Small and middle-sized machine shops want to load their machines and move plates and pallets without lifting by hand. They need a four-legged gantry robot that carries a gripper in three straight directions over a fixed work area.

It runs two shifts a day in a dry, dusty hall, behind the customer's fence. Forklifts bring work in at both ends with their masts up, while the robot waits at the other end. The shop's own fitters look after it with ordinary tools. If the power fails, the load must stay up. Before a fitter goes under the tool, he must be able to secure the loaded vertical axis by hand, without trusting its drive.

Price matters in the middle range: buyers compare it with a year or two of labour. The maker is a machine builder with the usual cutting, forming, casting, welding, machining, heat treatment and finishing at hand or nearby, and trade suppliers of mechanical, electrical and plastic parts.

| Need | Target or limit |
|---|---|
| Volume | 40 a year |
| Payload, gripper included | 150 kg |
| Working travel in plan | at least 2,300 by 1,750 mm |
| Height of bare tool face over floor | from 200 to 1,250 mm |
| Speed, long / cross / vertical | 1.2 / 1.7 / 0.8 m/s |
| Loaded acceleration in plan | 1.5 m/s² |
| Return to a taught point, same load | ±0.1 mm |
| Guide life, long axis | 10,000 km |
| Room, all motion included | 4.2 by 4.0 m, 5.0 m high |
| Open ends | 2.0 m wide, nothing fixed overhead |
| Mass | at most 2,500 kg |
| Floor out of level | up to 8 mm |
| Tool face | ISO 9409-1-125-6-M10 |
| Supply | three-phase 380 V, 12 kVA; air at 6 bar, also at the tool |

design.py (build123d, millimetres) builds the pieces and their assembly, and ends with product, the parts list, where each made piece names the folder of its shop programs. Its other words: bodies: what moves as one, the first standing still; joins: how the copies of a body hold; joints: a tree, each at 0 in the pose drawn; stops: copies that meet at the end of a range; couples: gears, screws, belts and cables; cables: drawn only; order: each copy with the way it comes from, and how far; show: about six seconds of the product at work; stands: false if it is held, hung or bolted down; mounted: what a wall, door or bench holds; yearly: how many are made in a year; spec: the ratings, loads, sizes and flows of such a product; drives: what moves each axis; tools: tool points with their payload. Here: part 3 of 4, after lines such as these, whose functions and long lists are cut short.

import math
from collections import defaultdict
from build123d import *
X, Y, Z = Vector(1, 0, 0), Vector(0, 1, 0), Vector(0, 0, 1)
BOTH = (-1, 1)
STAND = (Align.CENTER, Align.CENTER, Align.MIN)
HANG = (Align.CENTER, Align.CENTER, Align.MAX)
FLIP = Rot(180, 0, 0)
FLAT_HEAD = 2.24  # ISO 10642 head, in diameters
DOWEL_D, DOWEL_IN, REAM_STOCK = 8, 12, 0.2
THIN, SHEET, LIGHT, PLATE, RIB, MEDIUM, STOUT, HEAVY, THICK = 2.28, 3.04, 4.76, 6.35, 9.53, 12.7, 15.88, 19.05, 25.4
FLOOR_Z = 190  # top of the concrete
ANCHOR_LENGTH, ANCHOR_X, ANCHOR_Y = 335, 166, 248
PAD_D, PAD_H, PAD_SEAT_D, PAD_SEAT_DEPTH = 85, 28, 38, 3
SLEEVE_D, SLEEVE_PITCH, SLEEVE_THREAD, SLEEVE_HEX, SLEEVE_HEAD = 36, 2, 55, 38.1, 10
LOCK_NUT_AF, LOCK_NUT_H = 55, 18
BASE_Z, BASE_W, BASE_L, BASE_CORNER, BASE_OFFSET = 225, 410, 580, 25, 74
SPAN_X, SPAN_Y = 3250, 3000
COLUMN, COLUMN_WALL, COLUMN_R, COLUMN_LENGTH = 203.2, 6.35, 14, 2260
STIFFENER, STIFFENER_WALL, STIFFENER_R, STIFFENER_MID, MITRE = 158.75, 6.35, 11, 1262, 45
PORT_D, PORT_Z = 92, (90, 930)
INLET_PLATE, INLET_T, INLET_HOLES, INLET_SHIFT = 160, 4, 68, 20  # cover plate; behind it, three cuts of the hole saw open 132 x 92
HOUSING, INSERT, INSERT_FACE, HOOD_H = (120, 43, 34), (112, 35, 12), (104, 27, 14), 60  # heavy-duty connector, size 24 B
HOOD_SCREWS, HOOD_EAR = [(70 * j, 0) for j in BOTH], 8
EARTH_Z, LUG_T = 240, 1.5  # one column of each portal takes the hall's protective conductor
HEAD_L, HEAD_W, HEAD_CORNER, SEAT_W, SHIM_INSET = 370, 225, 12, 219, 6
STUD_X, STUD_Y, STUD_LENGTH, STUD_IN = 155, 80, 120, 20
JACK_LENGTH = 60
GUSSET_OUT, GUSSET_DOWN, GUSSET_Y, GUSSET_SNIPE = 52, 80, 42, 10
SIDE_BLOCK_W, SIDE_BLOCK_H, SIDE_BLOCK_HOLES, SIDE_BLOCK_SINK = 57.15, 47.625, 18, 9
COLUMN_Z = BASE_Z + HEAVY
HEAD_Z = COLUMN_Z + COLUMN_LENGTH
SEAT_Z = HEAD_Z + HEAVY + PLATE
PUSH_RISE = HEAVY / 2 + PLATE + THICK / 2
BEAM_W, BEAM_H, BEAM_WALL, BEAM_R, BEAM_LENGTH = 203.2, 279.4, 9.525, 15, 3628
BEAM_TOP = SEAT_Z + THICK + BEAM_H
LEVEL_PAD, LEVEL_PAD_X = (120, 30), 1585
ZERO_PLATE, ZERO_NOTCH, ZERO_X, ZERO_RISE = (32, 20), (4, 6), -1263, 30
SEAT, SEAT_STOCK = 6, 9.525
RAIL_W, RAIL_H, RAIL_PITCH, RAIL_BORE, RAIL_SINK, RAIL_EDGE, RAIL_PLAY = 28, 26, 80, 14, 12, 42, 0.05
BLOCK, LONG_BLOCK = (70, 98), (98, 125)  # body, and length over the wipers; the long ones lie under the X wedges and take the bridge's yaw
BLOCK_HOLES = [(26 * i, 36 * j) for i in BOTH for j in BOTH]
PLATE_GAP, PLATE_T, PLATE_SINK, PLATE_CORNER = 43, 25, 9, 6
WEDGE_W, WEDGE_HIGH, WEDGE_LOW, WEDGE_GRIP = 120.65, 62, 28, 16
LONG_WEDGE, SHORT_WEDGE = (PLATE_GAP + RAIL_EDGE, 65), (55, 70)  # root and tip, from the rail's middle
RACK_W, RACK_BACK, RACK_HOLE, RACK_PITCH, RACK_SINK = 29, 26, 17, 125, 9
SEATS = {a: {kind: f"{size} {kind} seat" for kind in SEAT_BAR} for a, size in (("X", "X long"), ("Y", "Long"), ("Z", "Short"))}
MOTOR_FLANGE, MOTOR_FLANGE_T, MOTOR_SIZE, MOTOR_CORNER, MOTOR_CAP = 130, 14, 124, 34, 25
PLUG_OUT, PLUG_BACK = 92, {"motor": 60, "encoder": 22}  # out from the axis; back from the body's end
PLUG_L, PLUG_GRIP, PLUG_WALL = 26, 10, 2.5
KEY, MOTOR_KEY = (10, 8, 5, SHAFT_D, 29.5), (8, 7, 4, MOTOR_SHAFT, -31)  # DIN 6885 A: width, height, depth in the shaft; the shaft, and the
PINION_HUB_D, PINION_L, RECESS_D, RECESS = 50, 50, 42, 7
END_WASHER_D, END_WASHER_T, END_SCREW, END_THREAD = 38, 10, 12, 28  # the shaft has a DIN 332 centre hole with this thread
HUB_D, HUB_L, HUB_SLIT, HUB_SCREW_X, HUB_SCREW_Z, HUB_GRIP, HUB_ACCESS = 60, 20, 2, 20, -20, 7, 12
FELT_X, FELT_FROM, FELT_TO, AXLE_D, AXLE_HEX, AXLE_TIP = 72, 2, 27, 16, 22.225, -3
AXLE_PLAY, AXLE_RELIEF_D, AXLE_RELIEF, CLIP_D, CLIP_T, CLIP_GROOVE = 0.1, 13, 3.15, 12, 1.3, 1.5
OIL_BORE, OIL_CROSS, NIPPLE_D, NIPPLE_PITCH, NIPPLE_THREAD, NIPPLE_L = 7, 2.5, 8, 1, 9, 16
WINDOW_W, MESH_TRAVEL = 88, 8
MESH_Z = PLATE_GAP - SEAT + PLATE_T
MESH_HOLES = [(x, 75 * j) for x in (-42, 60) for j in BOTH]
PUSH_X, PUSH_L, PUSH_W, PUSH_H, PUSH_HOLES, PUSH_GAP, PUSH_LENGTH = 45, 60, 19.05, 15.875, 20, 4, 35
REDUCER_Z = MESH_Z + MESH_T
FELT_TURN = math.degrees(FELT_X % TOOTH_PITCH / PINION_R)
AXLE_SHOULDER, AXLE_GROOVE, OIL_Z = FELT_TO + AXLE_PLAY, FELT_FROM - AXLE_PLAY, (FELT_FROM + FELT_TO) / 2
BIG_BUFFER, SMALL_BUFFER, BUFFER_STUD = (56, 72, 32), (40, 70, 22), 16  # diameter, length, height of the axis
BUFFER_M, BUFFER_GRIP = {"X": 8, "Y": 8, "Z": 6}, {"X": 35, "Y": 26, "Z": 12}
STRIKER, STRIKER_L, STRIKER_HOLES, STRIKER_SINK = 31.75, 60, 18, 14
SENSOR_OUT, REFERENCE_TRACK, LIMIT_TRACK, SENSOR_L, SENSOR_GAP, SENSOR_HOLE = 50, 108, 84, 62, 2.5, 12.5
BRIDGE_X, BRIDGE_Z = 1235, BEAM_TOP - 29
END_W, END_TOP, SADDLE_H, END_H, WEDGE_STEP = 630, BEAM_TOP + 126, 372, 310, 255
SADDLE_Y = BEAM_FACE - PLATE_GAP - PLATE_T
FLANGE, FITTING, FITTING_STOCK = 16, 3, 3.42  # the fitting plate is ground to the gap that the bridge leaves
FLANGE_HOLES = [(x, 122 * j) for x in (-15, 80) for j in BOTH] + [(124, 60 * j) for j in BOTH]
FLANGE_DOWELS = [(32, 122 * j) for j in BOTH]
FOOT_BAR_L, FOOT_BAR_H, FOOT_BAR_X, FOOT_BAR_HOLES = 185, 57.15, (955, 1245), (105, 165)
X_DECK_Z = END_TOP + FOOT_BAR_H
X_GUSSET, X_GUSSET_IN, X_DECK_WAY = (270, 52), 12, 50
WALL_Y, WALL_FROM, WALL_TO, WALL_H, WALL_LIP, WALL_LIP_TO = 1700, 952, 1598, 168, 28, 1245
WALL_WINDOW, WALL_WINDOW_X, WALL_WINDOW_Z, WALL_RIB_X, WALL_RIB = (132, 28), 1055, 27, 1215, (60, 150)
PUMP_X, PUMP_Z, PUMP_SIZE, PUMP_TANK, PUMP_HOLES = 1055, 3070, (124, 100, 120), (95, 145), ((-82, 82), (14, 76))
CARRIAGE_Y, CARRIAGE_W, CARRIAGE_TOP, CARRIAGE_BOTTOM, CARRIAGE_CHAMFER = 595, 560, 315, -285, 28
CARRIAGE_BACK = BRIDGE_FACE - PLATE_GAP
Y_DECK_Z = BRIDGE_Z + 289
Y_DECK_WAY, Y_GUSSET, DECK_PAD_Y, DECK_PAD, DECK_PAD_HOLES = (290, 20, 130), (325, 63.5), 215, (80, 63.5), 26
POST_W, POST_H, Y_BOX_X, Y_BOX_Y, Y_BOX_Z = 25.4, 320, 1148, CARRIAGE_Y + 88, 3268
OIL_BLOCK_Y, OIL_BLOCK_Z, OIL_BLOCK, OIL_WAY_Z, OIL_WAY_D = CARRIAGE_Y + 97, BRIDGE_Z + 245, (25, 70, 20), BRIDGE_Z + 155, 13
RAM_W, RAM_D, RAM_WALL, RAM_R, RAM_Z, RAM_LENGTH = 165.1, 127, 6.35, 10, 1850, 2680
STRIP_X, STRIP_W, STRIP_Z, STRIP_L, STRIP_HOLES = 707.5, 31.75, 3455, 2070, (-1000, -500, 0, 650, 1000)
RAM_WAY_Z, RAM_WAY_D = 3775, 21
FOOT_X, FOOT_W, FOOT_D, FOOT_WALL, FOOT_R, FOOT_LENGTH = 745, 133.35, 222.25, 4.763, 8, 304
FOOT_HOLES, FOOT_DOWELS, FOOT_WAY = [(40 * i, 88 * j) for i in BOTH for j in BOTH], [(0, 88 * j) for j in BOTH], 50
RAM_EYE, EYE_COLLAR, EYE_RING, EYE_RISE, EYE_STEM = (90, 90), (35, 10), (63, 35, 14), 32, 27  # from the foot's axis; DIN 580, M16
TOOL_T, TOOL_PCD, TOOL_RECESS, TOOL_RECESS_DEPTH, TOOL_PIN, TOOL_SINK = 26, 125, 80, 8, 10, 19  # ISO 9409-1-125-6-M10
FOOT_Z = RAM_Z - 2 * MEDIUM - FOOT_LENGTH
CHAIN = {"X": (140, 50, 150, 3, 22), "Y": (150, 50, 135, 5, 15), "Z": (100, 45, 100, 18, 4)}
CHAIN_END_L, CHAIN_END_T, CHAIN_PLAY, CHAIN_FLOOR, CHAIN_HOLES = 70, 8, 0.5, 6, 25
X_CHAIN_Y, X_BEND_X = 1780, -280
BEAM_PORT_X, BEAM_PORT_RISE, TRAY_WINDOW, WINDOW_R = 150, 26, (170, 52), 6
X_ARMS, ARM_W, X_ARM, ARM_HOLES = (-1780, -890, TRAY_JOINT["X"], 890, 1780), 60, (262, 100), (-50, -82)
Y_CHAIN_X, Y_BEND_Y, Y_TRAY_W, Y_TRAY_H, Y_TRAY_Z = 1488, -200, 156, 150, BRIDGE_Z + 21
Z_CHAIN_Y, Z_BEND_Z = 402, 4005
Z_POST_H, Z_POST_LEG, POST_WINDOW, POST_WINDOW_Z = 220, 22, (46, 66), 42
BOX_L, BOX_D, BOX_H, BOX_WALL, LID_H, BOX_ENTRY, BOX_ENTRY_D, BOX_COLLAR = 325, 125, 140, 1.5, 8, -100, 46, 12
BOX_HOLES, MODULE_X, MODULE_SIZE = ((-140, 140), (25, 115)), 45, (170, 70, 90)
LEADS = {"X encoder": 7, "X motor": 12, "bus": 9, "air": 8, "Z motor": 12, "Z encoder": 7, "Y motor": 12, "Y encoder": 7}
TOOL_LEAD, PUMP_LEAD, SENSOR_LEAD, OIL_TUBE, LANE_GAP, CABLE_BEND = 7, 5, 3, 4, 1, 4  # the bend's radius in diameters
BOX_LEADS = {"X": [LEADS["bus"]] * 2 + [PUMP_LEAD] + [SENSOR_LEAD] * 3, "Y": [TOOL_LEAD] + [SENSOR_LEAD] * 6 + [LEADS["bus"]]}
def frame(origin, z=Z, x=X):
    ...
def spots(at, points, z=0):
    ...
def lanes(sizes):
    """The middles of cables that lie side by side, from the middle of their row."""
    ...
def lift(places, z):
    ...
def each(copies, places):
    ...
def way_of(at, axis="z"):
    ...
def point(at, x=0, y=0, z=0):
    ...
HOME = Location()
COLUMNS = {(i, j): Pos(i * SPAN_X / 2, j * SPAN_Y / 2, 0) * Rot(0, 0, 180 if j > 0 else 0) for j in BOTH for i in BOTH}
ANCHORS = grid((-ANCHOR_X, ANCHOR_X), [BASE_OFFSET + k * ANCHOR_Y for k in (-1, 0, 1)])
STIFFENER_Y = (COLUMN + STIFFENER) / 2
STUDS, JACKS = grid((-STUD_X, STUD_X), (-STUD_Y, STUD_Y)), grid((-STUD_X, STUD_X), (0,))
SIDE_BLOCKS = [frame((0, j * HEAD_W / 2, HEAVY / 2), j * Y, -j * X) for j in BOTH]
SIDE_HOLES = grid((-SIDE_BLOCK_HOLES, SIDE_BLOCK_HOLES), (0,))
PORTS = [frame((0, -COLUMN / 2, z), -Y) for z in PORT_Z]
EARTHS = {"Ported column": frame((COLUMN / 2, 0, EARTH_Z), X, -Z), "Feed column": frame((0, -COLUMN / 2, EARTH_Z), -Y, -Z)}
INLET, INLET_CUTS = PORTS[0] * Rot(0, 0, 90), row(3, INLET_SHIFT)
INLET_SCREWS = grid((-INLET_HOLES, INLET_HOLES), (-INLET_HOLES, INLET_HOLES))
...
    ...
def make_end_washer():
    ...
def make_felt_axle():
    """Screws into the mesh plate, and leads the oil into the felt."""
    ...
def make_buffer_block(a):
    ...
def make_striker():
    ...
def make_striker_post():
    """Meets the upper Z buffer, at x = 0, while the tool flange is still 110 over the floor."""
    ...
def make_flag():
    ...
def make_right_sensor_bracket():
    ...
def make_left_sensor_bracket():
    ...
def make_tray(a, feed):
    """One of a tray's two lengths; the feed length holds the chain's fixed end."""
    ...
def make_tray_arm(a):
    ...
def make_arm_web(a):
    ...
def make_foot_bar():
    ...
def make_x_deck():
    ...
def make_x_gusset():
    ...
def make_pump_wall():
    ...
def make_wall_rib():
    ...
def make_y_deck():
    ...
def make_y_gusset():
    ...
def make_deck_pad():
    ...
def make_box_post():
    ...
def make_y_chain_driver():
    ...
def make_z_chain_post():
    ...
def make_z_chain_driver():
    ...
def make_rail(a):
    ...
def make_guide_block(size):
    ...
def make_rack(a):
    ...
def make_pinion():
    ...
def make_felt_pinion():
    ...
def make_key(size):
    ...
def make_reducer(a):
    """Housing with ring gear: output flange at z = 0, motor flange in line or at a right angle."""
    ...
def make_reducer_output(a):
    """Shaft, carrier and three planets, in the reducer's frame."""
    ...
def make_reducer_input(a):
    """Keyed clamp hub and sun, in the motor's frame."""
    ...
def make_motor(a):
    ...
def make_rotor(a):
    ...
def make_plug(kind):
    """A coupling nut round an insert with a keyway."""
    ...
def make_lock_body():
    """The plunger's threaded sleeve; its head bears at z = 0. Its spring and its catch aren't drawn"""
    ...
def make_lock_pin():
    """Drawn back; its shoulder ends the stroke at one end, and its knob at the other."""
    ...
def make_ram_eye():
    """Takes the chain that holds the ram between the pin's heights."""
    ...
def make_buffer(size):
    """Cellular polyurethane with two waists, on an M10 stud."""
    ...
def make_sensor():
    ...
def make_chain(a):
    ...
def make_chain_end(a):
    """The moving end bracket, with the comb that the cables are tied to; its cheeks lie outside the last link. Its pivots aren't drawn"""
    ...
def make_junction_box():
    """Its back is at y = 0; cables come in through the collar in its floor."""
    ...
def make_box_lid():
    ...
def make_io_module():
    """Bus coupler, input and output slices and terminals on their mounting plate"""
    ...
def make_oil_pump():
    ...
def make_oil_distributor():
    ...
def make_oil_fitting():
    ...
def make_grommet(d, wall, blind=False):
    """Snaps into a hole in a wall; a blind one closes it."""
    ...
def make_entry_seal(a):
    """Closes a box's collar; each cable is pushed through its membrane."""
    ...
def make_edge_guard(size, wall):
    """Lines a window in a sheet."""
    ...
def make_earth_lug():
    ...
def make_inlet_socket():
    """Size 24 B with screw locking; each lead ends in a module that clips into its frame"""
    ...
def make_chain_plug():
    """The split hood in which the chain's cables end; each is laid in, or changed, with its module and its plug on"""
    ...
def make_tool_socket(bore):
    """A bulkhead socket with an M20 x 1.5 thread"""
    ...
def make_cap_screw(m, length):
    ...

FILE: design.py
def make_flat_screw(m, length):
    head = FLAT_HEAD * m / 2
    with BuildPart() as screw:
        turned([(0, -length), (m / 2, -length), (m / 2, m / 2 - head), (head, 0), (0, 0)])
        extrude(hexagon(0.6 * m), -0.4 * m, mode=Mode.SUBTRACT)
    return screw.part


def make_button_screw(m, length):
    with BuildPart() as screw:
        turned([(0, -length), (m / 2, -length), (m / 2, 0), (0.875 * m, 0), (0.8 * m, 0.2 * m), (0.4 * m, 0.55 * m), (0, 0.55 * m)])
        extrude(Pos(0, 0, 0.55 * m) * hexagon(4), -0.35 * m, mode=Mode.SUBTRACT)
    return screw.part


def make_set_screw(m, length):
    with BuildPart() as screw:
        Cylinder(m / 2, length, align=HANG)
        extrude(hexagon(m / 2), -m / 2, mode=Mode.SUBTRACT)
    return screw.part


def make_hexagon_screw(m, length, af, h):
    with BuildPart() as screw:
        Cylinder(m / 2, length, align=HANG)
        extrude(hexagon(af), h)
    return screw.part


def make_rod(d, length, align=HANG):
    with BuildPart() as rod:
        Cylinder(d / 2, length, align=align)
        chamfer(rod.edges().filter_by(GeomType.CIRCLE), 0.6)
    return rod.part


def make_nut(m, af, h):
    with BuildPart() as nut:
        extrude(hexagon(af), h)
        revolve(Plane.XZ * outline([(m / 2, 0), (af / 2, 0), (0.6 * af, 0.06 * af), (0.6 * af, h - 0.06 * af), (af / 2, h), (m / 2, h)]), Axis.Z, mode=Mode.INTERSECT)
    return nut.part


def make_lock_nut():
    with BuildPart() as nut:
        add(make_nut(6, 10, 5.2))
        with Locations((0, 0, 5.2)):  # the nylon ring's collar
            Cone(4.7, 4, 1.8, align=STAND)
        Hole(3)
    return nut.part


def make_washer(bore, d, t):
    with BuildPart() as washer:
        Cylinder(d / 2, t, align=STAND)
        Hole(bore / 2)
    return washer.part


def make_e_clip():
    with BuildPart() as clip:
        add(make_washer(CLIP_D, 23, CLIP_T))
        Box(20, 10.45, 2 * CLIP_T, align=(Align.MIN, Align.CENTER, Align.CENTER), mode=Mode.SUBTRACT)
    return clip.part

# ================================================================ Where each copy goes, in the order of assembly

PLACES, BODIES, JOINS, STOPS = defaultdict(list), defaultdict(list), [], []


def copies(name, body, places):
    """Notes the copies' places and body, and gives their names."""
    names = [f"{name}-{len(PLACES[name]) + k + 1}" for k in range(len(places))]
    PLACES[name] += places
    BODIES[body] += names
    return names


def put(names, way=None, travel=0, **more):
    return {"put": names, **({"from": [round(v, 4) for v in way], "travel": travel} if way else {}), **more}


def group(name, steps, way, travel):
    return [{"group": name, "steps": steps}, put(["@" + name], way, travel)]


def fit(name, body, places, travel=40, axis="z"):
    """Steps that bring each copy in along its own axis, those of one direction together."""
    ways = defaultdict(list)
    for copy, at in zip(copies(name, body, places), places):
        ways[tuple(round(v, 4) + 0.0 for v in way_of(at, axis))].append(copy)
    return [put(names, way, travel) for way, names in ways.items()]


def screws(size, body, places, kind="Screw", travel=None):
    return fit(f"{kind} {size}", body, places, travel or int(size.split("x")[1]) + 25)


def last(name, count=1):
    return [f"{name}-{len(PLACES[name]) - k}" for k in range(count)][::-1]


def weld(names, *to):
    JOINS.extend([name, other, "weld"] for name in names for other in to)


def snapped(name, body, places, into, travel=40):
    steps = fit(name, body, places, travel)
    JOINS.extend([copy, into, "snap"] for copy in last(name, len(places)))
    return steps


def dowels(size, body, places, into):
    steps = fit(f"Dowel {size}", body, places)
    JOINS.extend([pin, into, "press"] for pin in last(f"Dowel {size}", len(places)))
    return steps


def inlet_steps(at):
    return fit("Inlet socket", "frame", [at]) + screws("M6x12", "frame", spots(at, INLET_SCREWS, INLET_T))


def column_steps(i, j):
    """One column, welded with fillets all round, and its levelling sleeves."""
    at, kind = COLUMNS[i, j], {(1, -1): "Ported column", (-1, 1): "Feed column"}.get((i, j), "Column")
    stiffener = at * Pos(0, STIFFENER_Y, COLUMN_Z)
    steps = [put(copies("Base plate", "frame", [at * Pos(0, 0, BASE_Z)]))]
    steps += fit(kind, "frame", [at * Pos(0, 0, COLUMN_Z)]) + fit("Stiffener", "frame", [stiffener], axis="y")
    steps += fit("Stiffener cap", "frame", [stiffener * Pos(0, 0, STIFFENER_MID) * Rot(-MITRE, 0, 0)])
    steps += fit("Head plate", "frame", [at * Pos(0, 0, HEAD_Z)])
    steps += fit("Head gusset", "frame", [at * frame((u * COLUMN / 2, v * GUSSET_Y - u * RIB / 2, HEAD_Z), u * Y, u * X) for u in BOTH for v in BOTH], 80, "x")
    weld(last(kind) + last("Stiffener"), *last("Base plate"))
    weld(last("Stiffener") + last("Head plate"), *last(kind))
    weld(last("Stiffener cap"), *last("Stiffener"))
    weld(last("Head gusset", 4), *last(kind), *last("Head plate"))
    steps += fit("Sleeve nut", "frame", spots(at, ANCHORS, COLUMN_Z))
    steps += fit("Levelling sleeve", "frame", spots(at, ANCHORS, SLEEVE_Z), 80)
    foot = at * Pos(0, 0, COLUMN_Z)
    if kind == "Feed column":
        steps += inlet_steps(foot * INLET)
    if kind != "Column":
        steps += snapped("Port plug", "frame", each([foot], PORTS[kind == "Feed column":]), *last(kind))
        earth = foot * EARTHS[kind]
        steps += fit("Earth lug", "frame", [earth]) + screws("M6x10", "frame", lift([earth], LUG_T))
    return group(f"column {len(PLACES['Base plate'])}", steps, Z, 200)


def seat_steps(a, body, tube, tracks):
    """Seats, stitch-welded to a tube from the middle outward. The weldment is straightened to 1 mm and stress-relieved; all its seats are then milled and tapped in one set-up."""
    steps = []
    for kind, places in (("rail", tracks), ("rack", [RACK_SEATS[a]] * (TRACKS[a][1] in tracks))):
        steps += fit(SEATS[a][kind], body, places)
        weld(last(SEATS[a][kind], len(places)), tube)
    return steps


def track_steps(a, body, rider, tracks):
    """Rails with their blocks, which are slid aside for the screws under them and have their nipples inward; then rack, buffers and flags."""
    steps = []
    name, (_, length) = ("Long guide block", LONG_BLOCK) if a == "X" else ("Guide block", BLOCK)
    aside = {"X": -3 * WEDGE_STEP, "Y": -135, "Z": 135}[a]
    for track in tracks:
        rail = copies(f"{a} rail", body, lift([track], SEAT))
        outward = lambda s: (2 * s - BLOCKS_AT[a][0] - BLOCKS_AT[a][-1]) * way_of(track, "x").dot(AXIS[a]) > 0
        blocks = copies(name, rider, [slid(track, a, s) * Pos(0, 0, SEAT) * Rot(0, 0, 180 * outward(s)) for s in BLOCKS_AT[a]])
        places = spots(track, RAIL_HOLES[a], SEAT + RAIL_H - RAIL_SINK)
        covered = [at for at in places if any(abs(at.position.dot(AXIS[a]) - s) < length / 2 + 18 for s in BLOCKS_AT[a])]
        steps += [put(rail + blocks, way_of(track), 60)] + screws("M8x30", body, [at for at in places if at not in covered])
        steps += [{**step, "aside": {block: list(AXIS[a] * aside) for block in blocks}} for step in screws("M8x30", body, covered)]
    if TRACKS[a][1] in tracks:
        steps += fit(f"{a} rack", body, [RACKS[a]]) + screws("M8x35", body, spots(RACK_SEATS[a], RACK_HOLES[a], SEAT + RACK_W - RACK_SINK))
        steps += dowels("8x40", body, lift(RACK_PINS[a], -SEAT), f"{a} rack-1")
        steps += fit(f"{a} buffer block", body, BUFFER_BLOCKS[a])
        steps += screws({"X": "M8x45", "Y": "M8x35", "Z": "M6x20"}[a], body, each(BUFFER_BLOCKS[a], spots(HOME, BUFFER_SCREWS[a], BUFFER_GRIP[a])), travel=75)
        steps += fit("Big buffer" if a == "X" else "Small buffer", body, each(BUFFER_BLOCKS[a], [frame((0, 0, BUFFER[a][2]), X, Y)]))
        steps += fit("Flag", body, FLAGS[a]) + screws("M5x12", body, each(FLAGS[a], spots(HOME, FLAG_SCREWS, PLATE)), "Flat screw")
    return steps


def beam_steps(j):
    name, at, tracks = ("Front beam", FRONT_BEAM, TRACKS["X"][:1]) if j < 0 else ("Rear beam", REAR_BEAM, TRACKS["X"][1:])
    heads = [COLUMNS[i, j] for i in BOTH]
    steps = [put(copies(name, "frame", [at]))]
    steps += fit("Beam cap", "frame", [at * frame((i * BEAM_LENGTH / 2, 0, 0), i * X, Y) for i in BOTH])
    steps += [put(copies("Seat plate", "frame", lift(heads, SEAT_Z)), -Z, 40)]
    weld(last("Beam cap", 2) + last("Seat plate", 2), name + "-1")
    if j < 0:
        steps += fit("Level pad", "frame", [at * Pos(i * LEVEL_PAD_X, -LEVEL_PAD[1] / 2, BEAM_H / 2) for i in BOTH])
    else:
        steps += fit("Zero plate", "frame", [at * frame((ZERO_X, -BEAM_W / 2, ZERO_RISE - BEAM_H / 2), -Y)])
    weld(last("Level pad", 2) if j < 0 else last("Zero plate"), name + "-1")
    steps += seat_steps("X", "frame", name + "-1", tracks) + track_steps("X", "frame", "bridge", tracks)
    steps += [put(copies("Stud", "frame", each(heads, spots(HOME, STUDS, SEAT_Z + STUD_IN))), -Z, 40)]
    if j > 0:
        steps += snapped("Beam grommet", "frame", [heads[0] * Pos(0, 0, BEAM_TOP - BEAM_H) * FLIP], name + "-1")
    # The jack screws level the beam, and each shim is packed with foils to the gap that they leave; one thickness is drawn
    steps = fit("Shim", "frame", lift(heads, HEAD_Z + HEAVY)) + group(name.lower(), steps, Z, 200)
    under = [head * Pos(0, 0, HEAD_Z) * FLIP for head in heads]
    steps += fit("Nut M16", "frame", each(under, spots(HOME, JACKS)), 120)
    steps += fit("Jack screw", "frame", each(under, spots(HOME, JACKS, JACK_LENGTH - HEAVY - PLATE)), 140)
    blocks = each(lift(heads, HEAD_Z), SIDE_BLOCKS)
    steps += fit("Side block", "frame", blocks) + screws("M8x25", "frame", each(blocks, spots(HOME, SIDE_HOLES, HEAVY - SIDE_BLOCK_SINK)))
    steps += screws("M10x25", "frame", each(blocks, [Pos(0, PUSH_RISE, 25 - (HEAD_W - SEAT_W) / 2)]), "Set screw")
    for part, z in (("Washer M16", 0), ("Nut M16", 3), ("Nut M16", 17.8)):
        steps += fit(part, "frame", each(under, spots(HOME, STUDS, z)), 90)
    return steps


def wedge_steps(name, body, wedges, root=LONG_WEDGE[0], axis="z"):
    """Wedges; each datum wedge takes the dowel that finds its plate."""
    steps = fit(name, body, wedges, axis=axis)
    for copy, at in zip(last(name, len(wedges)), wedges):
        if at in DATUM_WEDGES:
            steps += dowels("8x24", body, lift(each([at], root_pins(root)), -DOWEL_IN), copy)
    return steps


def block_screws(body, wedges):
    """Snug at first; they get their torque once all the wedges are clamped to the plate."""
    return screws("M10x30", body, each(wedges, spots(HOME, BLOCK_HOLES, WEDGE_GRIP)), travel=80)


def root_screws(body, wedges, root=LONG_WEDGE[0]):
    return screws("M8x30", body, lift(each(wedges, root_holes(root)), PLATE_T - PLATE_SINK), travel=45)


def striker_steps(a, body):
    steps = fit("Striker", body, STRIKERS[a]) + screws("M8x35", body, each(STRIKERS[a], spots(HOME, STRIKER_SCREWS, STRIKER - STRIKER_SINK)))
    if a == "Z":
        steps += fit("Striker post", body, [STRIKER_POST]) + screws("M8x35", body, spots(STRIKER_POST, STRIKER_POST_SCREWS, STRIKER - STRIKER_SINK))
    return steps


def sensor_steps(a, body):
    """Each bracket takes its sensors on the bench."""
    steps = []
    for end, at in enumerate(SENSOR_WEDGES[a]):
        mine = [place for (which, _), place in zip(SENSED[a], SENSORS[a]) if which == end]
        bench = [put(copies("Right sensor bracket" if SENSOR_SIDE[a][end] > 0 else "Left sensor bracket", body, [at]))]
        for place in mine:
            bench += fit("Sensor", body, lift([place], SENSOR_TIP), 70)
            bench += fit("Sensor nut", body, [place * Pos(0, 0, SHEET), place * FLIP], 50)
        steps += group(f"{a} sensors {end + 1}", bench, way_of(at, "y"), 20) + screws("M5x10", body, lift(each([at], TIP_SCREWS), SHEET))
    return steps


def drive_steps(a, body):
    """The drive is built on the bench, passed through the window beside the rack, and slid into mesh."""
    at, motor, low = DRIVES[a], MOTORS[a], a.lower()
    reducer, out, felt = at * Pos(0, 0, REDUCER_Z), way_of(at), at * Pos(FELT_X, 0, 0)
    rotor, pinion = f"{low} rotor", f"{low} pinion"
    bench = [put(copies(f"{a} reducer", body, [reducer]) + copies(f"{a} reducer output", pinion, [reducer]) + copies(f"{a} reducer input", rotor, [motor]))]
    keyed = [put(copies(f"{a} motor", body, [motor]) + copies(f"{a} rotor", rotor, [motor]))] + fit("Motor key", rotor, [motor * HUB_KEY], 20, "y")
    bench += group(f"{a} keyed motor", keyed, way_of(motor), 70)
    bench += screws("M8x30", body, spots(motor, MOTOR_SCREWS, MOTOR_FLANGE_T)) + screws("M6x20", rotor, lift([motor * HUB_SCREW], HUB_GRIP), travel=90)
    JOINS.append([f"{a} rotor-1", f"{a} reducer input-1", "clamp"])
    bench += [put(copies("Mesh plate", body, lift([at], MESH_Z)), -out, 90)] + screws("M8x25", body, spots(at * Pos(0, 0, MESH_Z) * FLIP, REDUCER_SCREWS), "Flat screw")
    bench += [put(copies("Pinion spacer", pinion, lift([at], PINION_L)), -out, 70)] + fit("Key", pinion, [at], 20, "y")
    bench += [put(copies("Pinion", pinion, [at]), -out, 60)] + fit("End washer", pinion, [at * Pos(0, 0, RECESS) * FLIP])
    bench += screws("M12x30", pinion, [at * Pos(0, 0, RECESS - END_WASHER_T) * FLIP], "Flat screw")
    bench += [put(copies("Felt axle", body, [felt]), -out, 30), put(copies("Felt pinion", f"{low} felt", [felt * Rot(0, 0, FELT_TURN)]), -out, 40)]
    bench += [put(copies("E-clip", body, lift([felt], AXLE_GROOVE - CLIP_T)), -way_of(at, "x"), 20)] + fit("Oil fitting", body, lift([felt], REDUCER_Z), 20)
    steps = [{"group": f"{a} drive", "steps": bench}, put([f"@{a} drive"], path=[list(way_of(at, "y") * -MESH_TRAVEL), list(out * 300)])]
    steps += fit("Washer M10", body, spots(at, MESH_HOLES, REDUCER_Z), 520) + screws("M10x35", body, spots(at, MESH_HOLES, REDUCER_Z + 2), travel=520)
    block = at * PUSH_BLOCK
    bench = [put(copies("Push block", body, [block]))] + fit("Nut M8", body, [block * frame((0, -PUSH_W / 2, PUSH_H / 2), -Y)], 20)
    bench += fit("Push screw", body, [block * frame((0, PUSH_W / 2 + PUSH_GAP - PUSH_LENGTH, PUSH_H / 2), -Y)], 50)
    return steps + group(f"{a} push block", bench, out, 30) + screws("M6x30", body, spots(block, PUSH_SCREWS, PUSH_H))


def tray_steps(a, body):
    """The arms, each with a welded web, and the tray on them."""
    steps = []
    for k, at in enumerate(ARMS[a]):
        bench = [put(copies(f"{a} tray arm", body, [at])), put(copies(f"{a} arm web", body, [at * frame((ARM_W / 2, PLATE, -PLATE), -X, Y)]), -Z, 100)]
        weld(last(f"{a} arm web"), *last(f"{a} tray arm"))
        steps += group(f"{a} arm {k + 1}", bench, way_of(at, "y"), 40)
    steps += screws("M8x16", body, lift(each(ARMS[a], ARM_SCREWS), PLATE))
    steps += fit(f"{a} feed tray", body, [TRAYS[a]], 160)
    steps += [put(copies("X tray", body, [TRAYS[a]]), path=[[0, 20, 0], [0, 0, 160]])] if a == "X" else fit("Y tray", body, [TRAYS[a]], 160)  # the X tray goes over the beam's socket
    return steps + screws("M6x10", body, lift(TRAY_SCREWS[a], THIN), "Button screw")


def chain_steps(a, body, rider, t, way, travel):
    """A chain with its moving end, and the two bolts of its fixed end."""
    steps = [put(copies(f"{a} chain", body, [CHAINS[a]]) + copies(f"{a} chain end", rider, [MOVING_ENDS[a]]), way, travel)]
    return steps + screws("M6x18", body, spots(FIXED_ENDS[a], CHAIN_SCREWS, CHAIN_FLOOR), travel=170) + fit("Lock nut M6", body, spots(FIXED_ENDS[a] * FLIP, CHAIN_SCREWS, t), 20)


def box_steps(a, body, t, screw):
    at = BOXES[a]
    bench = [put(copies("Junction box", body, [at]))] + fit("IO module", body, [at * MODULE_AT], 150)
    bench += screws("M5x10", body, spots(at * MODULE_AT, MODULE_SCREWS, 3), travel=150)
    bench += snapped(f"{a} entry seal", body, [at * ENTRY], *last("Junction box"), 150)
    steps = group(f"{a} box", bench, Z, 200) + screws(screw, body, lift(each([at], BOX_SCREWS), t))
    return steps + fit("Box lid", body, lift([at], BOX_H)) + screws("M5x16", body, spots(at, LID_SCREWS, BOX_H + LID_H))


# Anchors, columns and beams
SLEEVE_Z = FLOOR_Z + PAD_H - PAD_SEAT_DEPTH
SLEEVE_TOP = SLEEVE_Z + SLEEVE_THREAD + SLEEVE_HEAD
ANCHOR_AT = each(COLUMNS.values(), spots(HOME, ANCHORS))
ORDER = [put(copies("Anchor", "frame", lift(ANCHOR_AT, ANCHOR_LENGTH)))] + fit("Levelling pad", "frame", lift(ANCHOR_AT, FLOOR_Z), 160)
for corner in COLUMNS:
    ORDER += column_steps(*corner)
ORDER += fit("Washer M20", "frame", lift(ANCHOR_AT, SLEEVE_TOP), 70) + fit("Nut M20", "frame", lift(ANCHOR_AT, SLEEVE_TOP + 3), 70)
ORDER += beam_steps(-1) + beam_steps(1) + inlet_steps(BEAM_PORT) + snapped("Hand hole plug", "frame", [HAND_HOLE], "Rear beam-1") + tray_steps("X", "frame")
ORDER += chain_steps("X", "frame", "bridge", THIN, Z, 200)
ORDER += fit("Chain plug", "frame", [HOOD]) + screws("M6x18", "frame", spots(HOOD, HOOD_SCREWS, HOOD_EAR), travel=70)

# The bridge's two ends on their guide blocks
ORDER += wedge_steps("Short wedge", "bridge", WEDGES["X"][0], SHORT_WEDGE[0]) + wedge_steps("Long wedge", "bridge", WEDGES["X"][1]) + block_screws("bridge", sum(WEDGES["X"], []))
ORDER += [put(copies("End plate", "bridge", [END_PLATE]), Y, 60)] + root_screws("bridge", WEDGES["X"][0], SHORT_WEDGE[0])
ORDER += group("saddle", [put(copies("Saddle plate", "bridge", [SADDLE]))] + striker_steps("X", "bridge"), -Y, 80)
ORDER += root_screws("bridge", WEDGES["X"][1]) + sensor_steps("X", "bridge")

# The bridge, lowered between them with room to spare; the fitting plate then fills that room
FLANGE_AT = [FLANGES[0] * Pos(0, 0, FITTING), FLANGES[1]]
bench = [put(copies("Bridge tube", "bridge", [BRIDGE]))]
bench += [put(copies("Bridge flange", "bridge", [at]), -way_of(at), 40) for at in FLANGE_AT]
weld(last("Bridge flange", 2), "Bridge tube-1")
bench += seat_steps("Y", "bridge", "Bridge tube-1", TRACKS["Y"]) + track_steps("Y", "bridge", "carriage", TRACKS["Y"])
ORDER += group("bridge", bench, Z, 400) + [put(copies("Fitting plate", "bridge", FLANGES[:1]), Z, 320)]
ORDER += screws("M12x35", "bridge", each(FLANGE_AT, spots(HOME, FLANGE_HOLES, FLANGE)), travel=40)
for at, plate in zip(FLANGES, ("End plate-1", "Saddle plate-1")):
    ORDER += dowels("10x32", "bridge", spots(at, FLANGE_DOWELS, -16), plate)
ORDER += drive_steps("X", "bridge") + tray_steps("Y", "bridge") + chain_steps("Y", "bridge", "carriage", THIN, Z, 200)

# The deck on the saddle, with pump and junction box
bench = [put(copies("X deck", "bridge", [X_DECK])), put(copies("Foot bar", "bridge", FOOT_BARS), -Z, 40)]
bench += [put(copies("X gusset", "bridge", [frame((x + X_GUSSET_IN, SADDLE_Y + (PLATE_T + HEAVY) / 2, X_DECK_Z), -X, Y) for x in FOOT_BAR_X]), -Z, 70)]
bench += fit("Pump wall", "bridge", [WALL]) + [put(copies("Wall rib", "bridge", [frame((WALL_RIB_X, WALL_Y, X_DECK_Z + PLATE), -X, -Y)]), -Y, 60)]
weld(last("Foot bar", 2) + last("X gusset", 2) + ["Pump wall-1", "Wall rib-1"], "X deck-1")
weld(["Wall rib-1"], "Pump wall-1")
JOINS += [[web, bar, "weld"] for web, bar in zip(last("X gusset", 2), last("Foot bar", 2))]
bench += snapped("Deck grommet", "bridge", [DECK_WAY], "X deck-1") + snapped("Wall guard", "bridge", [WALL_WAY], "Pump wall-1")
ORDER += group("X deck", bench, Z, 150) + screws("M8x80", "bridge", each(FOOT_BARS, spots(HOME, FOOT_BAR_SCREWS, FOOT_BAR_H + PLATE)))
ORDER += screws("M6x14", "bridge", spots(MOVING_ENDS["X"], CHAIN_SCREWS, PLATE))
ORDER += fit("Oil pump", "bridge", [PUMP], axis="y") + screws("M6x10", "bridge", lift(each([PUMP], PUMP_SCREWS), SHEET)) + box_steps("X", "bridge", SHEET, "M6x12")

# The ram with its tracks
ram = [put(copies("Ram tube", "ram", [RAM]))] + fit("Ram cap", "ram", lift([RAM], RAM_LENGTH))
ram += [put(copies("Ram flange", "ram", [Pos(FOOT_X, CARRIAGE_Y, RAM_Z - MEDIUM)]), -Z, 40)]
weld(["Ram cap-1", "Ram flange-1"], "Ram tube-1")
ram += seat_steps("Z", "ram", "Ram tube-1", TRACKS["Z"]) + track_steps("Z", "ram", "carriage", TRACKS["Z"])
ram += fit("Ram strip", "ram", [STRIP]) + screws("M5x12", "ram", lift(STRIP_SCREWS, PLATE), "Flat screw")
ram += fit("Ram eye", "ram", [Pos(FOOT_X + RAM_EYE[0], CARRIAGE_Y + RAM_EYE[1], RAM_Z)])

# The carriage takes the ram and the Z drive on the bench, and is then hung on the bridge
Y_WEDGES, Z_WEDGE_AT = sum(WEDGES["Y"], []), sum(WEDGES["Z"], [])
Z_FRONT_WEDGES, Z_REAR_WEDGES = WEDGES["Z"]
ORDER += wedge_steps("Long wedge", "carriage", Y_WEDGES) + block_screws("carriage", Y_WEDGES) + sensor_steps("Y", "carriage")
bench = [put(copies("Carriage plate", "carriage", [CARRIAGE]))] + wedge_steps("Long wedge", "carriage", Z_REAR_WEDGES, axis="y") + root_screws("carriage", Z_REAR_WEDGES)
bench += striker_steps("Y", "carriage") + striker_steps("Z", "carriage") + snapped("Oil grommet", "carriage", [OIL_WAY], "Carriage plate-1")
bench += [put(copies("Lock body", "carriage", [LOCK]) + copies("Lock pin", "lock pin", [LOCK]), X, 80)]
bench += fit("Oil distributor", "carriage", [OIL_BLOCK_AT]) + screws("M6x30", "carriage", spots(OIL_BLOCK_AT, OIL_BLOCK_SCREWS, OIL_BLOCK[2]))
bench += group("ram", ram, -X, 250) + block_screws("carriage", Z_REAR_WEDGES)
bench += wedge_steps("Long wedge", "carriage", Z_FRONT_WEDGES) + block_screws("carriage", Z_FRONT_WEDGES) + root_screws("carriage", Z_FRONT_WEDGES)
bench += sensor_steps("Z", "carriage") + drive_steps("Z", "carriage")
ORDER += group("carriage", bench, -X, 520) + root_screws("carriage", Y_WEDGES) + drive_steps("Y", "carriage")

# The foot and the tool flange
TOOL = FOOT * Pos(0, 0, -MEDIUM) * FLIP
bench = [put(copies("Foot tube", "ram", [FOOT]))] + fit("Foot plate", "ram", [FOOT * Pos(0, 0, FOOT_LENGTH), FOOT * FLIP])
weld(last("Foot plate", 2), "Foot tube-1")
bench += fit("Tool socket", "ram", [FOOT * SOCKETS[0]]) + fit("Air coupling", "ram", [FOOT * SOCKETS[1]])
bench += dowels("8x24", "ram", spots(FOOT, FOOT_DOWELS, FOOT_LENGTH + MEDIUM - 12), "Foot plate-1") + dowels("8x24", "ram", spots(TOOL, FOOT_DOWELS, -12), "Foot plate-2")
bench += fit("Tool flange", "ram", [TOOL]) + screws("M10x20", "ram", spots(TOOL, FOOT_HOLES, TOOL_T - TOOL_SINK))
ORDER += group("foot", bench, -Z, 60) + screws("M10x25", "ram", spots(FOOT, FOOT_HOLES, RAM_Z - FOOT_Z))

# The deck on the carriage, and the Z chain
bench = [put(copies("Y deck", "carriage", [Y_DECK_AT])), put(copies("Deck pad", "carriage", DECK_PADS), -Z, 40)]
bench += [put(copies("Y gusset", "carriage", [frame((CARRIAGE_BACK + RIB, CARRIAGE_Y + j * DECK_PAD_Y - PLATE / 2, Y_DECK_Z), Y) for j in BOTH]), -Z, 80)]
bench += fit("Box post", "carriage", POSTS) + [put(copies("Z chain post", "carriage", [Z_POST]), Z, 40)]
weld(last("Deck pad", 2) + last("Y gusset", 2) + last("Box post", 2) + ["Z chain post-1"], "Y deck-1")
JOINS += [[web, pad, "weld"] for web, pad in zip(last("Y gusset", 2), last("Deck pad", 2))]
bench += snapped("Post guard", "carriage", [POST_WAY], "Z chain post-1", 20)
ORDER += group("Y deck", bench, Z, 200) + screws("M10x30", "carriage", each(DECK_PADS, spots(HOME, DECK_PAD_SCREWS, RIB)))
ORDER += fit("Y chain driver", "carriage", [Y_DRIVER]) + screws("M6x12", "carriage", lift(Y_DRIVER_SCREWS, LIGHT) + spots(MOVING_ENDS["Y"], CHAIN_SCREWS, LIGHT))
ORDER += box_steps("Y", "carriage", RIB, "M6x20")
ORDER += [put(copies("Z chain driver", "ram", [Z_DRIVER]), -Y, 60)] + screws("M6x16", "ram", lift(Z_DRIVER_SCREWS, PLATE + SHEET))
ORDER += snapped("Ram grommet", "ram", lift([RAM_WAY], PLATE + SHEET), "Ram tube-1", 25)
ORDER += chain_steps("Z", "carriage", "ram", SHEET, Z, 400) + screws("M6x10", "ram", spots(MOVING_ENDS["Z"], CHAIN_SCREWS, SHEET))

for kind in PLUG_BACK:
    for body, axes in (("bridge", "X"), ("carriage", "YZ")):
        ORDER += fit(f"{kind.capitalize()} plug", body, [MOTORS[a] * PLUGS[a][kind] for a in axes])


# ================================================================ Cables, hose and oil tubes

CABLES = []


def on(body, *corners):
    """Corners of a cable's way; a fourth number is that bend's own radius."""
    return [(body, Vector(*tuple(corner)[:3]), tuple(corner)[3:]) for corner in corners]


def cable(d, way):
    """Lays a cable straight from corner to corner, with round bends."""
    heads = [(b[1] - a[1]).normalized() for a, b in zip(way, way[1:])]
    through = [(way[0][0], way[0][1], heads[0])]
    for (body, corner, own), before, after in zip(way[1:], heads, heads[1:]):
        r, half = own[0] if own else CABLE_BEND * d, math.radians(before.get_angle(after)) / 2
        middle = corner + (after - before).normalized() * r * (1 / math.cos(half) - 1)
        arc = [(body, corner - before * r * math.tan(half), before), (body, middle, (before + after).normalized()), (body, corner + after * r * math.tan(half), after)]
        through += arc[(arc[0][1] - through[-1][1]).length < 1:]
    through.append((way[-1][0], way[-1][1], heads[-1]))
    CABLES.append({"d": d, "finish": "black rubber", "through": [[body, [round(v, 2) for v in at], [round(v, 4) for v in head]] for body, at, head in through]})


def chain_bend(a, body, lane):
    r = CHAIN[a][0]
    return on(body, *[(*point(CHAINS[a], -r, lane, j * r), r) for j in BOTH])


def plug_tail(a, kind):
    return point(MOTORS[a] * PLUGS[a][kind], z=PLUG_L)


def into_box(a, body, lane, z):
    """From the height z up through the collar, and on to the terminals."""
    x, y, _ = point(BOXES[a], BOX_ENTRY, lane - BOX_D / 2)
    return on(body, (x, y, z), point(BOXES[a], BOX_ENTRY, lane - BOX_D / 2, 60), point(BOXES[a], MODULE_X - MODULE_SIZE[0] / 2, lane - BOX_D / 2, 60))


def sensor_tail(a, k, out=0):
    return point(SENSORS[a][k], z=SENSOR_TIP + SENSOR_L + out)


LANE = dict(zip(LEADS, lanes(LEADS.values())))
X_BOX_LANES, Y_BOX_LANES = lanes(BOX_LEADS["X"]), lanes(BOX_LEADS["Y"])
X_TOP, Y_TOP, Y_RUN_Z = CHAINS["X"].position.Z + CHAIN["X"][0], CHAINS["Y"].position.Z + CHAIN["Y"][0], CHAINS["Y"].position.Z - CHAIN["Y"][0]
X_ENTRY, Y_ENTRY = (point(BOXES[a], BOX_ENTRY, -BOX_D / 2) for a in "XY")
ON_X_DECK, UNDER_X_DECK, ON_Y_DECK, POST_WAY_Z = X_DECK_Z + PLATE + 3, X_DECK_Z - 14, Y_DECK_Z + PLATE + 2, POST_WAY.position.Z
DROP_Y, DROP_Z, FOOT_BAR_GAP = SADDLE_Y - 60, END_TOP - 80, (FOOT_BAR_X[0] + FOOT_BAR_L + FOOT_BAR_X[1]) / 2
TURN_Y = MOVING_ENDS["Y"].position.Y + CHAIN_END_L / 2 + 40


def in_frame(name):
    """The lead that never bends: from the inlet up the rear left column, and along the beam's floor to its socket."""
    u, x, y, z = LANE[name], -SPAN_X / 2, SPAN_Y / 2, COLUMN_Z + PORT_Z[0]
    floor, (_, back, up) = BEAM_TOP - BEAM_H + BEAM_WALL + LEADS[name] / 2 + 0.5, point(BEAM_PORT, z=-INSERT[2])
    way = on("frame", (x, y + COLUMN / 2 - INSERT[2], z + u), (x, y + u, z + u), (x, y + u, floor + 70), (x + 400, y + u, floor), (BEAM_PORT_X - 600, y + u, floor))
    return way + on("frame", (BEAM_PORT_X - 200, y + u, up), (BEAM_PORT_X - u, y + u, up), (BEAM_PORT_X - u, back, up))


def through_x_chain(name):
    """From the chain's plug along the tray."""
    u, (x, y, z) = LANE[name], point(HOOD, z=HOOD_H)
    way = on("frame", (x - u, y, z), (x - u, X_CHAIN_Y - u, z), (x - 120, X_CHAIN_Y - u, z), (x - 220, X_CHAIN_Y - u, X_RUN_Z))
    return way + chain_bend("X", "frame", -u)


def through_y_chain(u):
    return on("bridge", (Y_CHAIN_X - u, DROP_Y, X_TOP), (Y_CHAIN_X - u, DROP_Y, Y_RUN_Z)) + chain_bend("Y", "bridge", u)


def to_carriage(name):
    u = LANE[name]
    return through_x_chain(name) + on("bridge", (Y_CHAIN_X - u, X_CHAIN_Y - u, X_TOP)) + through_y_chain(u)


def to_foot(u, socket):
    """Through the post's window and the Z chain, and down inside the ram."""
    x, y, z = point(FOOT * socket, z=-10)
    way = on("carriage", (STRIP_X + 2 * CHAIN["Z"][0], Z_CHAIN_Y + u, POST_WAY_Z)) + chain_bend("Z", "carriage", u * way_of(CHAINS["Z"], "y").Y)
    down = [(STRIP_X, CARRIAGE_Y + u, RAM_WAY_Z + u), (STRIP_X, CARRIAGE_Y + u, RAM_Z + 300), (FOOT_X, CARRIAGE_Y + u, RAM_Z + 60), (FOOT_X, CARRIAGE_Y + u, RAM_Z - 60)]
    return way + on("ram", (STRIP_X, Z_CHAIN_Y + u, RAM_WAY_Z + u), *down, (x, CARRIAGE_Y, z + 60), (x, CARRIAGE_Y, z), (x, y, z))


for name, d in LEADS.items():
    cable(d, in_frame(name))

# Motors and encoders
for kind in PLUG_BACK:
    name, (x, y, z) = f"X {kind}", plug_tail("X", kind)
    gap = FOOT_BAR_GAP + LANE["X motor"] - LANE[name] - 10
    cable(LEADS[name], through_x_chain(name) + on("bridge", (gap, X_CHAIN_Y - LANE[name], X_TOP), (gap, DROP_Y, X_TOP), (gap, DROP_Y, DROP_Z), (gap, y, DROP_Z), (x, y, DROP_Z), (x, y, z)))
    name, (x, y, z) = f"Z {kind}", plug_tail("Z", kind)
    turn = TURN_Y + 20 - LANE[name]
    cable(LEADS[name], to_carriage(name) + on("carriage", (Y_CHAIN_X - LANE[name], turn, Y_TOP), (x, turn, Y_TOP), (x, turn, z), (x, y, z)))
    name, (x, y, z) = f"Y {kind}", plug_tail("Y", kind)
    turn = y + 26 - LANE[name]
    cable(LEADS[name], to_carriage(name) + on("carriage", (Y_CHAIN_X - LANE[name], turn, Y_TOP), (x + 360, turn, Y_TOP), (x + 160, turn, z), (x, turn, z), (x, y, z)))

# Bus and 24 V from box to box; tool cable and air to the foot
u = LANE["bus"]
cable(LEADS["bus"], through_x_chain("bus") + on("bridge", (X_ENTRY.X, X_CHAIN_Y - u, X_TOP)) + into_box("X", "bridge", X_BOX_LANES[0], X_TOP))
way = into_box("X", "bridge", X_BOX_LANES[1], X_TOP)[::-1] + on("bridge", (Y_CHAIN_X - u, X_ENTRY.Y + X_BOX_LANES[1], X_TOP)) + through_y_chain(u)
cable(LEADS["bus"], way + on("carriage", (Y_CHAIN_X - u, TURN_Y, Y_TOP), (Y_ENTRY.X - Y_BOX_LANES[-1], TURN_Y, Y_TOP)) + into_box("Y", "carriage", Y_BOX_LANES[-1], Y_TOP))
air, tool = lanes([LEADS["air"], TOOL_LEAD])
cable(TOOL_LEAD, into_box("Y", "carriage", Y_BOX_LANES[0], POST_WAY_Z)[::-1] + on("carriage", (Y_ENTRY.X - Y_BOX_LANES[0], Z_CHAIN_Y + tool, POST_WAY_Z)) + to_foot(tool, SOCKETS[0]))
way = on("carriage", (Y_CHAIN_X - LANE["air"], TURN_Y + 10, Y_TOP), (Y_BOX_X + 22, TURN_Y + 10, Y_TOP), (Y_BOX_X + 22, Z_CHAIN_Y + air, POST_WAY_Z))
cable(LEADS["air"], to_carriage("air") + way + to_foot(air, SOCKETS[1]))

# Sensors
for k, lane in zip((0, 2, 1), X_BOX_LANES[3:]):
    x, y, _ = sensor_tail("X", k)
    round_gussets = [(x, X_ENTRY.Y + lane, UNDER_X_DECK)] * (k == 0)
    cable(SENSOR_LEAD, on("bridge", sensor_tail("X", k), (x, y, UNDER_X_DECK), *round_gussets) + into_box("X", "bridge", lane, UNDER_X_DECK))
x, y, z = sensor_tail("Z", 1, 14)
TO_Y_DECK = [[sensor_tail("Z", 1), (x, y, z), (x, y, Y_TOP), (CARRIAGE_BACK, y, Y_TOP), (CARRIAGE_BACK + 90, y, ON_Y_DECK)]]
for k, out in ((0, 14), (2, 19)):
    x, y, z = sensor_tail("Z", k, out)
    up, edge, under = CARRIAGE_BACK - out, CARRIAGE_Y + CARRIAGE_W / 2 + out, BRIDGE_Z + CARRIAGE_BOTTOM - 15
    TO_Y_DECK.append([sensor_tail("Z", k), (x, y, z), (x, y, under), (up, y, under), (up, edge, under), (up, edge, ON_Y_DECK), (CARRIAGE_BACK + 110 + out, edge, ON_Y_DECK)])
TO_Y_DECK += [[sensor_tail("Y", k), (*tuple(sensor_tail("Y", k))[:2], ON_Y_DECK)] for k in (1, 2, 0)]
for k, (way, lane) in enumerate(zip(TO_Y_DECK, Y_BOX_LANES[1:])):
    across = Y_ENTRY.Y + (100 + 5 * k if way[-1][1] > CARRIAGE_Y else -100)
    cable(SENSOR_LEAD, on("carriage", *way, (way[-1][0], across, ON_Y_DECK), (Y_ENTRY.X - lane, across, ON_Y_DECK)) + into_box("Y", "carriage", lane, ON_Y_DECK))


def from_pump(x, y):
    """Out of the pump's underside, through the wall's window and down to the deck at y."""
    z = WALL_WAY.position.Z - 4
    return on("bridge", (x, WALL_Y + 35, PUMP_Z), (x, WALL_Y + 35, z), (x, WALL_Y - 15, z), (x, y, ON_X_DECK))


def oil_fitting(a, out):
    return point(DRIVES[a], FELT_X, 0, REDUCER_Z + NIPPLE_L + out)


# The pump's lead, and the oil's way to the three felt pinions
cable(PUMP_LEAD, from_pump(PUMP_X + 38, X_ENTRY.Y + X_BOX_LANES[2]) + into_box("X", "bridge", X_BOX_LANES[2], ON_X_DECK + 3.5))
x, y, z = oil_fitting("X", 30)
between_screws = FOOT_BAR_X[1] + sum(FOOT_BAR_HOLES) / 2
cable(OIL_TUBE, from_pump(PUMP_X - 20, SPAN_Y / 2) + on("bridge", (between_screws, SPAN_Y / 2, ON_X_DECK), (between_screws, y, ON_X_DECK), (x, y, z), oil_fitting("X", 0)))
u, inlet = LANE["X encoder"], point(OIL_BLOCK_AT, 0, 8, OIL_BLOCK[2])
way = from_pump(PUMP_X, SPAN_Y / 2 + 20) + on("bridge", (Y_CHAIN_X - u, SPAN_Y / 2 + 20, ON_X_DECK), (Y_CHAIN_X - u, DROP_Y, ON_X_DECK)) + through_y_chain(u)[1:]
x, y = Y_CHAIN_X - u, CARRIAGE_Y + DECK_PAD_Y - 30
cable(OIL_TUBE, way + on("carriage", (x, TURN_Y - 15, Y_TOP), (x, TURN_Y - 15, inlet.Z), (x, y, inlet.Z), (inlet.X + 70, y, inlet.Z), inlet + X * 70, inlet))
outlet, (x, y, z) = point(OIL_BLOCK_AT, 0, -10, OIL_BLOCK[2]), oil_fitting("Z", 25)
cable(OIL_TUBE, on("carriage", outlet, (x, outlet.Y, outlet.Z), (x, outlet.Y, z), (x, y, z), oil_fitting("Z", 0)))
outlet, (x, y, z) = point(OIL_BLOCK_AT, 0, -OIL_BLOCK[1] / 2, OIL_BLOCK[2] - 6), oil_fitting("Y", 22)
cable(OIL_TUBE, on("carriage", outlet, (outlet.X, outlet.Y, OIL_WAY_Z), (x, outlet.Y, OIL_WAY_Z), (x, y, z), oil_fitting("Y", 0)))


def placed(name, piece):
    return [at * piece for at in PLACES[name]]


if __name__ == "__main__":
    assembly = Compound(children=[
        *placed("Levelling pad", make_levelling_pad()),  # Levelling pad
        *placed("Levelling sleeve", make_levelling_sleeve()),  # Levelling sleeve
        *placed("Base plate", make_base_plate()),  # Base plate
        *placed("Column", make_column()),  # Column
        *placed("Ported column", make_ported_column()),  # Ported column
        *placed("Feed column", make_feed_column()),  # Feed column
        *placed("Stiffener", make_stiffener()),  # Stiffener
        *placed("Stiffener cap", make_stiffener_cap()),  # Stiffener cap
        *placed("Head plate", make_head_plate()),  # Head plate
        *placed("Head gusset", make_head_gusset()),  # Head gusset
        *placed("Shim", make_shim()),  # Shim
        *placed("Seat plate", make_seat_plate()),  # Seat plate
        *placed("Side block", make_side_block()),  # Side block
        *placed("Front beam", make_front_beam()),  # Front beam
        *placed("Rear beam", make_rear_beam()),  # Rear beam
        *placed("Beam cap", make_beam_cap()),  # Beam cap
        *placed("Level pad", make_level_pad()),  # Level pad
        *placed("Zero plate", make_zero_plate()),  # Zero plate
        *placed("End plate", make_end_plate()),  # End plate
        *placed("Saddle plate", make_saddle_plate()),  # Saddle plate
        *placed("Short wedge", make_short_wedge()),  # Short wedge
        *placed("Long wedge", make_long_wedge()),  # Long wedge
        *placed("Bridge tube", make_bridge_tube()),  # Bridge tube
        *placed("Bridge flange", make_bridge_flange()),  # Bridge flange
        *placed("Fitting plate", make_fitting_plate()),  # Fitting plate
        *placed("Carriage plate", make_carriage_plate()),  # Carriage plate
        *placed("Ram tube", make_ram_tube()),  # Ram tube
        *placed("Ram cap", make_ram_cap()),  # Ram cap
        *placed("Ram flange", make_ram_flange()),  # Ram flange
        *placed("Ram strip", make_ram_strip()),  # Ram strip
        *placed("Foot tube", make_foot_tube()),  # Foot tube
        *placed("Foot plate", make_foot_plate()),  # Foot plate
        *placed("Tool flange", make_tool_flange()),  # Tool flange
        *placed("Mesh plate", make_mesh_plate()),  # Mesh plate
        *placed("Push block", make_push_block()),  # Push block
        *placed("Pinion spacer", make_pinion_spacer()),  # Pinion spacer
        *placed("End washer", make_end_washer()),  # End washer
        *placed("Felt axle", make_felt_axle()),  # Felt axle
        *placed("Striker", make_striker()),  # Striker
        *placed("Striker post", make_striker_post()),  # Striker post
        *placed("Flag", make_flag()),  # Flag
        *placed("Left sensor bracket", make_left_sensor_bracket()),  # Left sensor bracket
        *placed("Right sensor bracket", make_right_sensor_bracket()),  # Right sensor bracket
        *placed("X feed tray", make_tray("X", True)),  # X feed tray
        *placed("X tray", make_tray("X", False)),  # X tray
        *placed("Y feed tray", make_tray("Y", True)),  # Y feed tray
        *placed("Y tray", make_tray("Y", False)),  # Y tray
        *placed("X deck", make_x_deck()),  # X deck
        *placed("Foot bar", make_foot_bar()),  # Foot bar
        *placed("X gusset", make_x_gusset()),  # X gusset
        *placed("Pump wall", make_pump_wall()),  # Pump wall
        *placed("Wall rib", make_wall_rib()),  # Wall rib
        *placed("Y deck", make_y_deck()),  # Y deck
        *placed("Deck pad", make_deck_pad()),  # Deck pad
        *placed("Y gusset", make_y_gusset()),  # Y gusset
        *placed("Box post", make_box_post()),  # Box post
        *placed("Y chain driver", make_y_chain_driver()),  # Y chain driver
        *placed("Z chain post", make_z_chain_post()),  # Z chain post
        *placed("Z chain driver", make_z_chain_driver()),  # Z chain driver
        *placed("X tray arm", make_tray_arm("X")),  # X tray arm
        *placed("Y tray arm", make_tray_arm("Y")),  # Y tray arm
        *placed("X arm web", make_arm_web("X")),  # X arm web
        *placed("Y arm web", make_arm_web("Y")),  # Y arm web
        *placed("X long rail seat", make_seat("rail", "X")),  # X long rail seat
        *placed("X long rack seat", make_seat("rack", "X")),  # X long rack seat
        *placed("Long rail seat", make_seat("rail", "Y")),  # Long rail seat
        *placed("Long rack seat", make_seat("rack", "Y")),  # Long rack seat
        *placed("Short rail seat", make_seat("rail", "Z")),  # Short rail seat
        *placed("Short rack seat", make_seat("rack", "Z")),  # Short rack seat
        *placed("X buffer block", make_buffer_block("X")),  # X buffer block
        *placed("Y buffer block", make_buffer_block("Y")),  # Y buffer block
        *placed("Z buffer block", make_buffer_block("Z")),  # Z buffer block
        *placed("X rail", make_rail("X")),  # X rail
        *placed("Y rail", make_rail("Y")),  # Y rail
        *placed("Z rail", make_rail("Z")),  # Z rail
        *placed("X rack", make_rack("X")),  # X rack
        *placed("Y rack", make_rack("Y")),  # Y rack
        *placed("Z rack", make_rack("Z")),  # Z rack
        *placed("X reducer", make_reducer("X")),  # X reducer
        *placed("Y reducer", make_reducer("Y")),  # Y reducer
        *placed("Z reducer", make_reducer("Z")),  # Z reducer
        *placed("X reducer output", make_reducer_output("X")),  # X reducer output
        *placed("Y reducer output", make_reducer_output("Y")),  # Y reducer output
        *placed("Z reducer output", make_reducer_output("Z")),  # Z reducer output
        *placed("X reducer input", make_reducer_input("X")),  # X reducer input
        *placed("Y reducer input", make_reducer_input("Y")),  # Y reducer input
        *placed("Z reducer input", make_reducer_input("Z")),  # Z reducer input
        *placed("X motor", make_motor("X")),  # X motor
        *placed("Y motor", make_motor("Y")),  # Y motor
        *placed("Z motor", make_motor("Z")),  # Z motor
        *placed("X rotor", make_rotor("X")),  # X rotor
        *placed("Y rotor", make_rotor("Y")),  # Y rotor
        *placed("Z rotor", make_rotor("Z")),  # Z rotor
        *placed("X chain", make_chain("X")),  # X chain
        *placed("Y chain", make_chain("Y")),  # Y chain
        *placed("Z chain", make_chain("Z")),  # Z chain
        *placed("X chain end", make_chain_end("X")),  # X chain end
        *placed("Y chain end", make_chain_end("Y")),  # Y chain end
        *placed("Z chain end", make_chain_end("Z")),  # Z chain end
        *placed("Motor plug", make_plug("motor")),  # Motor plug
        *placed("Encoder plug", make_plug("encoder")),  # Encoder plug
        *placed("Lock body", make_lock_body()),  # Lock body
        *placed("Lock pin", make_lock_pin()),  # Lock pin
        *placed("Ram eye", make_ram_eye()),  # Ram eye
        *placed("Guide block", make_guide_block(BLOCK)),  # Guide block
        *placed("Long guide block", make_guide_block(LONG_BLOCK)),  # Long guide block
        *placed("Pinion", make_pinion()),  # Pinion
        *placed("Felt pinion", make_felt_pinion()),  # Felt pinion
        *placed("Key", make_key(KEY)),  # Key
        *placed("Motor key", make_key(MOTOR_KEY)),  # Motor key
        *placed("Sensor", make_sensor()),  # Sensor
        *placed("Junction box", make_junction_box()),  # Junction box
        *placed("Box lid", make_box_lid()),  # Box lid
        *placed("IO module", make_io_module()),  # IO module
        *placed("Oil pump", make_oil_pump()),  # Oil pump
        *placed("Oil distributor", make_oil_distributor()),  # Oil distributor
        *placed("Oil fitting", make_oil_fitting()),  # Oil fitting
        *placed("Port plug", make_grommet(PORT_D, COLUMN_WALL, blind=True)),  # Port plug
        *placed("Hand hole plug", make_grommet(PORT_D, BEAM_WALL, blind=True)),  # Hand hole plug
        *placed("Beam grommet", make_grommet(PORT_D, BEAM_WALL)),  # Beam grommet
        *placed("Ram grommet", make_grommet(RAM_WAY_D, RAM_WALL + PLATE + SHEET)),  # Ram grommet
        *placed("Deck grommet", make_grommet(X_DECK_WAY, PLATE)),  # Deck grommet
        *placed("Oil grommet", make_grommet(OIL_WAY_D, PLATE_T)),  # Oil grommet
        *placed("X entry seal", make_entry_seal("X")),  # X entry seal
        *placed("Y entry seal", make_entry_seal("Y")),  # Y entry seal
        *placed("Wall guard", make_edge_guard(WALL_WINDOW, SHEET)),  # Wall guard
        *placed("Post guard", make_edge_guard(POST_WINDOW, SHEET)),  # Post guard
        *placed("Earth lug", make_earth_lug()),  # Earth lug
        *placed("Inlet socket", make_inlet_socket()),  # Inlet socket
        *placed("Chain plug", make_chain_plug()),  # Chain plug
        *placed("Jack screw", make_hexagon_screw(16, JACK_LENGTH, 24, 10)),  # Jack screw
        *placed("Push screw", make_hexagon_screw(8, PUSH_LENGTH, 13, 5.3)),  # Push screw
        *placed("E-clip", make_e_clip()),  # E-clip
        *placed("Big buffer", make_buffer(BIG_BUFFER)),  # Big buffer
        *placed("Small buffer", make_buffer(SMALL_BUFFER)),  # Small buffer
        *placed("Tool socket", make_tool_socket(18)),  # Tool socket
        *placed("Air coupling", make_tool_socket(12)),  # Air coupling
        *placed("Anchor", make_rod(20, ANCHOR_LENGTH)),  # Anchor
        *placed("Stud", make_rod(16, STUD_LENGTH)),  # Stud
        *placed("Dowel 10x32", make_rod(10, 32, STAND)),  # Dowel 10x32
        *placed("Dowel 8x24", make_rod(8, 24, STAND)),  # Dowel 8x24
        *placed("Dowel 8x40", make_rod(8, 40, STAND)),  # Dowel 8x40
        *placed("Sleeve nut", make_nut(SLEEVE_D, LOCK_NUT_AF, LOCK_NUT_H)),  # Sleeve nut
        *placed("Nut M20", make_nut(20, 30, 18)),  # Nut M20
        *placed("Nut M16", make_nut(16, 24, 14.8)),  # Nut M16
        *placed("Nut M8", make_nut(8, 13, 6.8)),  # Nut M8
        *placed("Lock nut M6", make_lock_nut()),  # Lock nut M6
        *placed("Sensor nut", make_nut(12, 18, 6)),  # Sensor nut
        *placed("Washer M20", make_washer(21, 37, 3)),  # Washer M20
        *placed("Washer M16", make_washer(17, 30, 3)),  # Washer M16
        *placed("Washer M10", make_washer(10.5, 20, 2)),  # Washer M10
        *placed("Button screw M6x10", make_button_screw(6, 10)),  # Button screw M6x10
        *placed("Flat screw M5x12", make_flat_screw(5, 12)),  # Flat screw M5x12
        *placed("Flat screw M8x25", make_flat_screw(8, 25)),  # Flat screw M8x25
        *placed("Flat screw M12x30", make_flat_screw(12, 30)),  # Flat screw M12x30
        *placed("Screw M5x10", make_cap_screw(5, 10)),  # Screw M5x10
        *placed("Screw M5x16", make_cap_screw(5, 16)),  # Screw M5x16
        *placed("Screw M6x10", make_cap_screw(6, 10)),  # Screw M6x10
        *placed("Screw M6x12", make_cap_screw(6, 12)),  # Screw M6x12
        *placed("Screw M6x14", make_cap_screw(6, 14)),  # Screw M6x14
        *placed("Screw M6x16", make_cap_screw(6, 16)),  # Screw M6x16
        *placed("Screw M6x18", make_cap_screw(6, 18)),  # Screw M6x18

        *placed("Screw M6x20", make_cap_screw(6, 20)),  # Screw M6x20
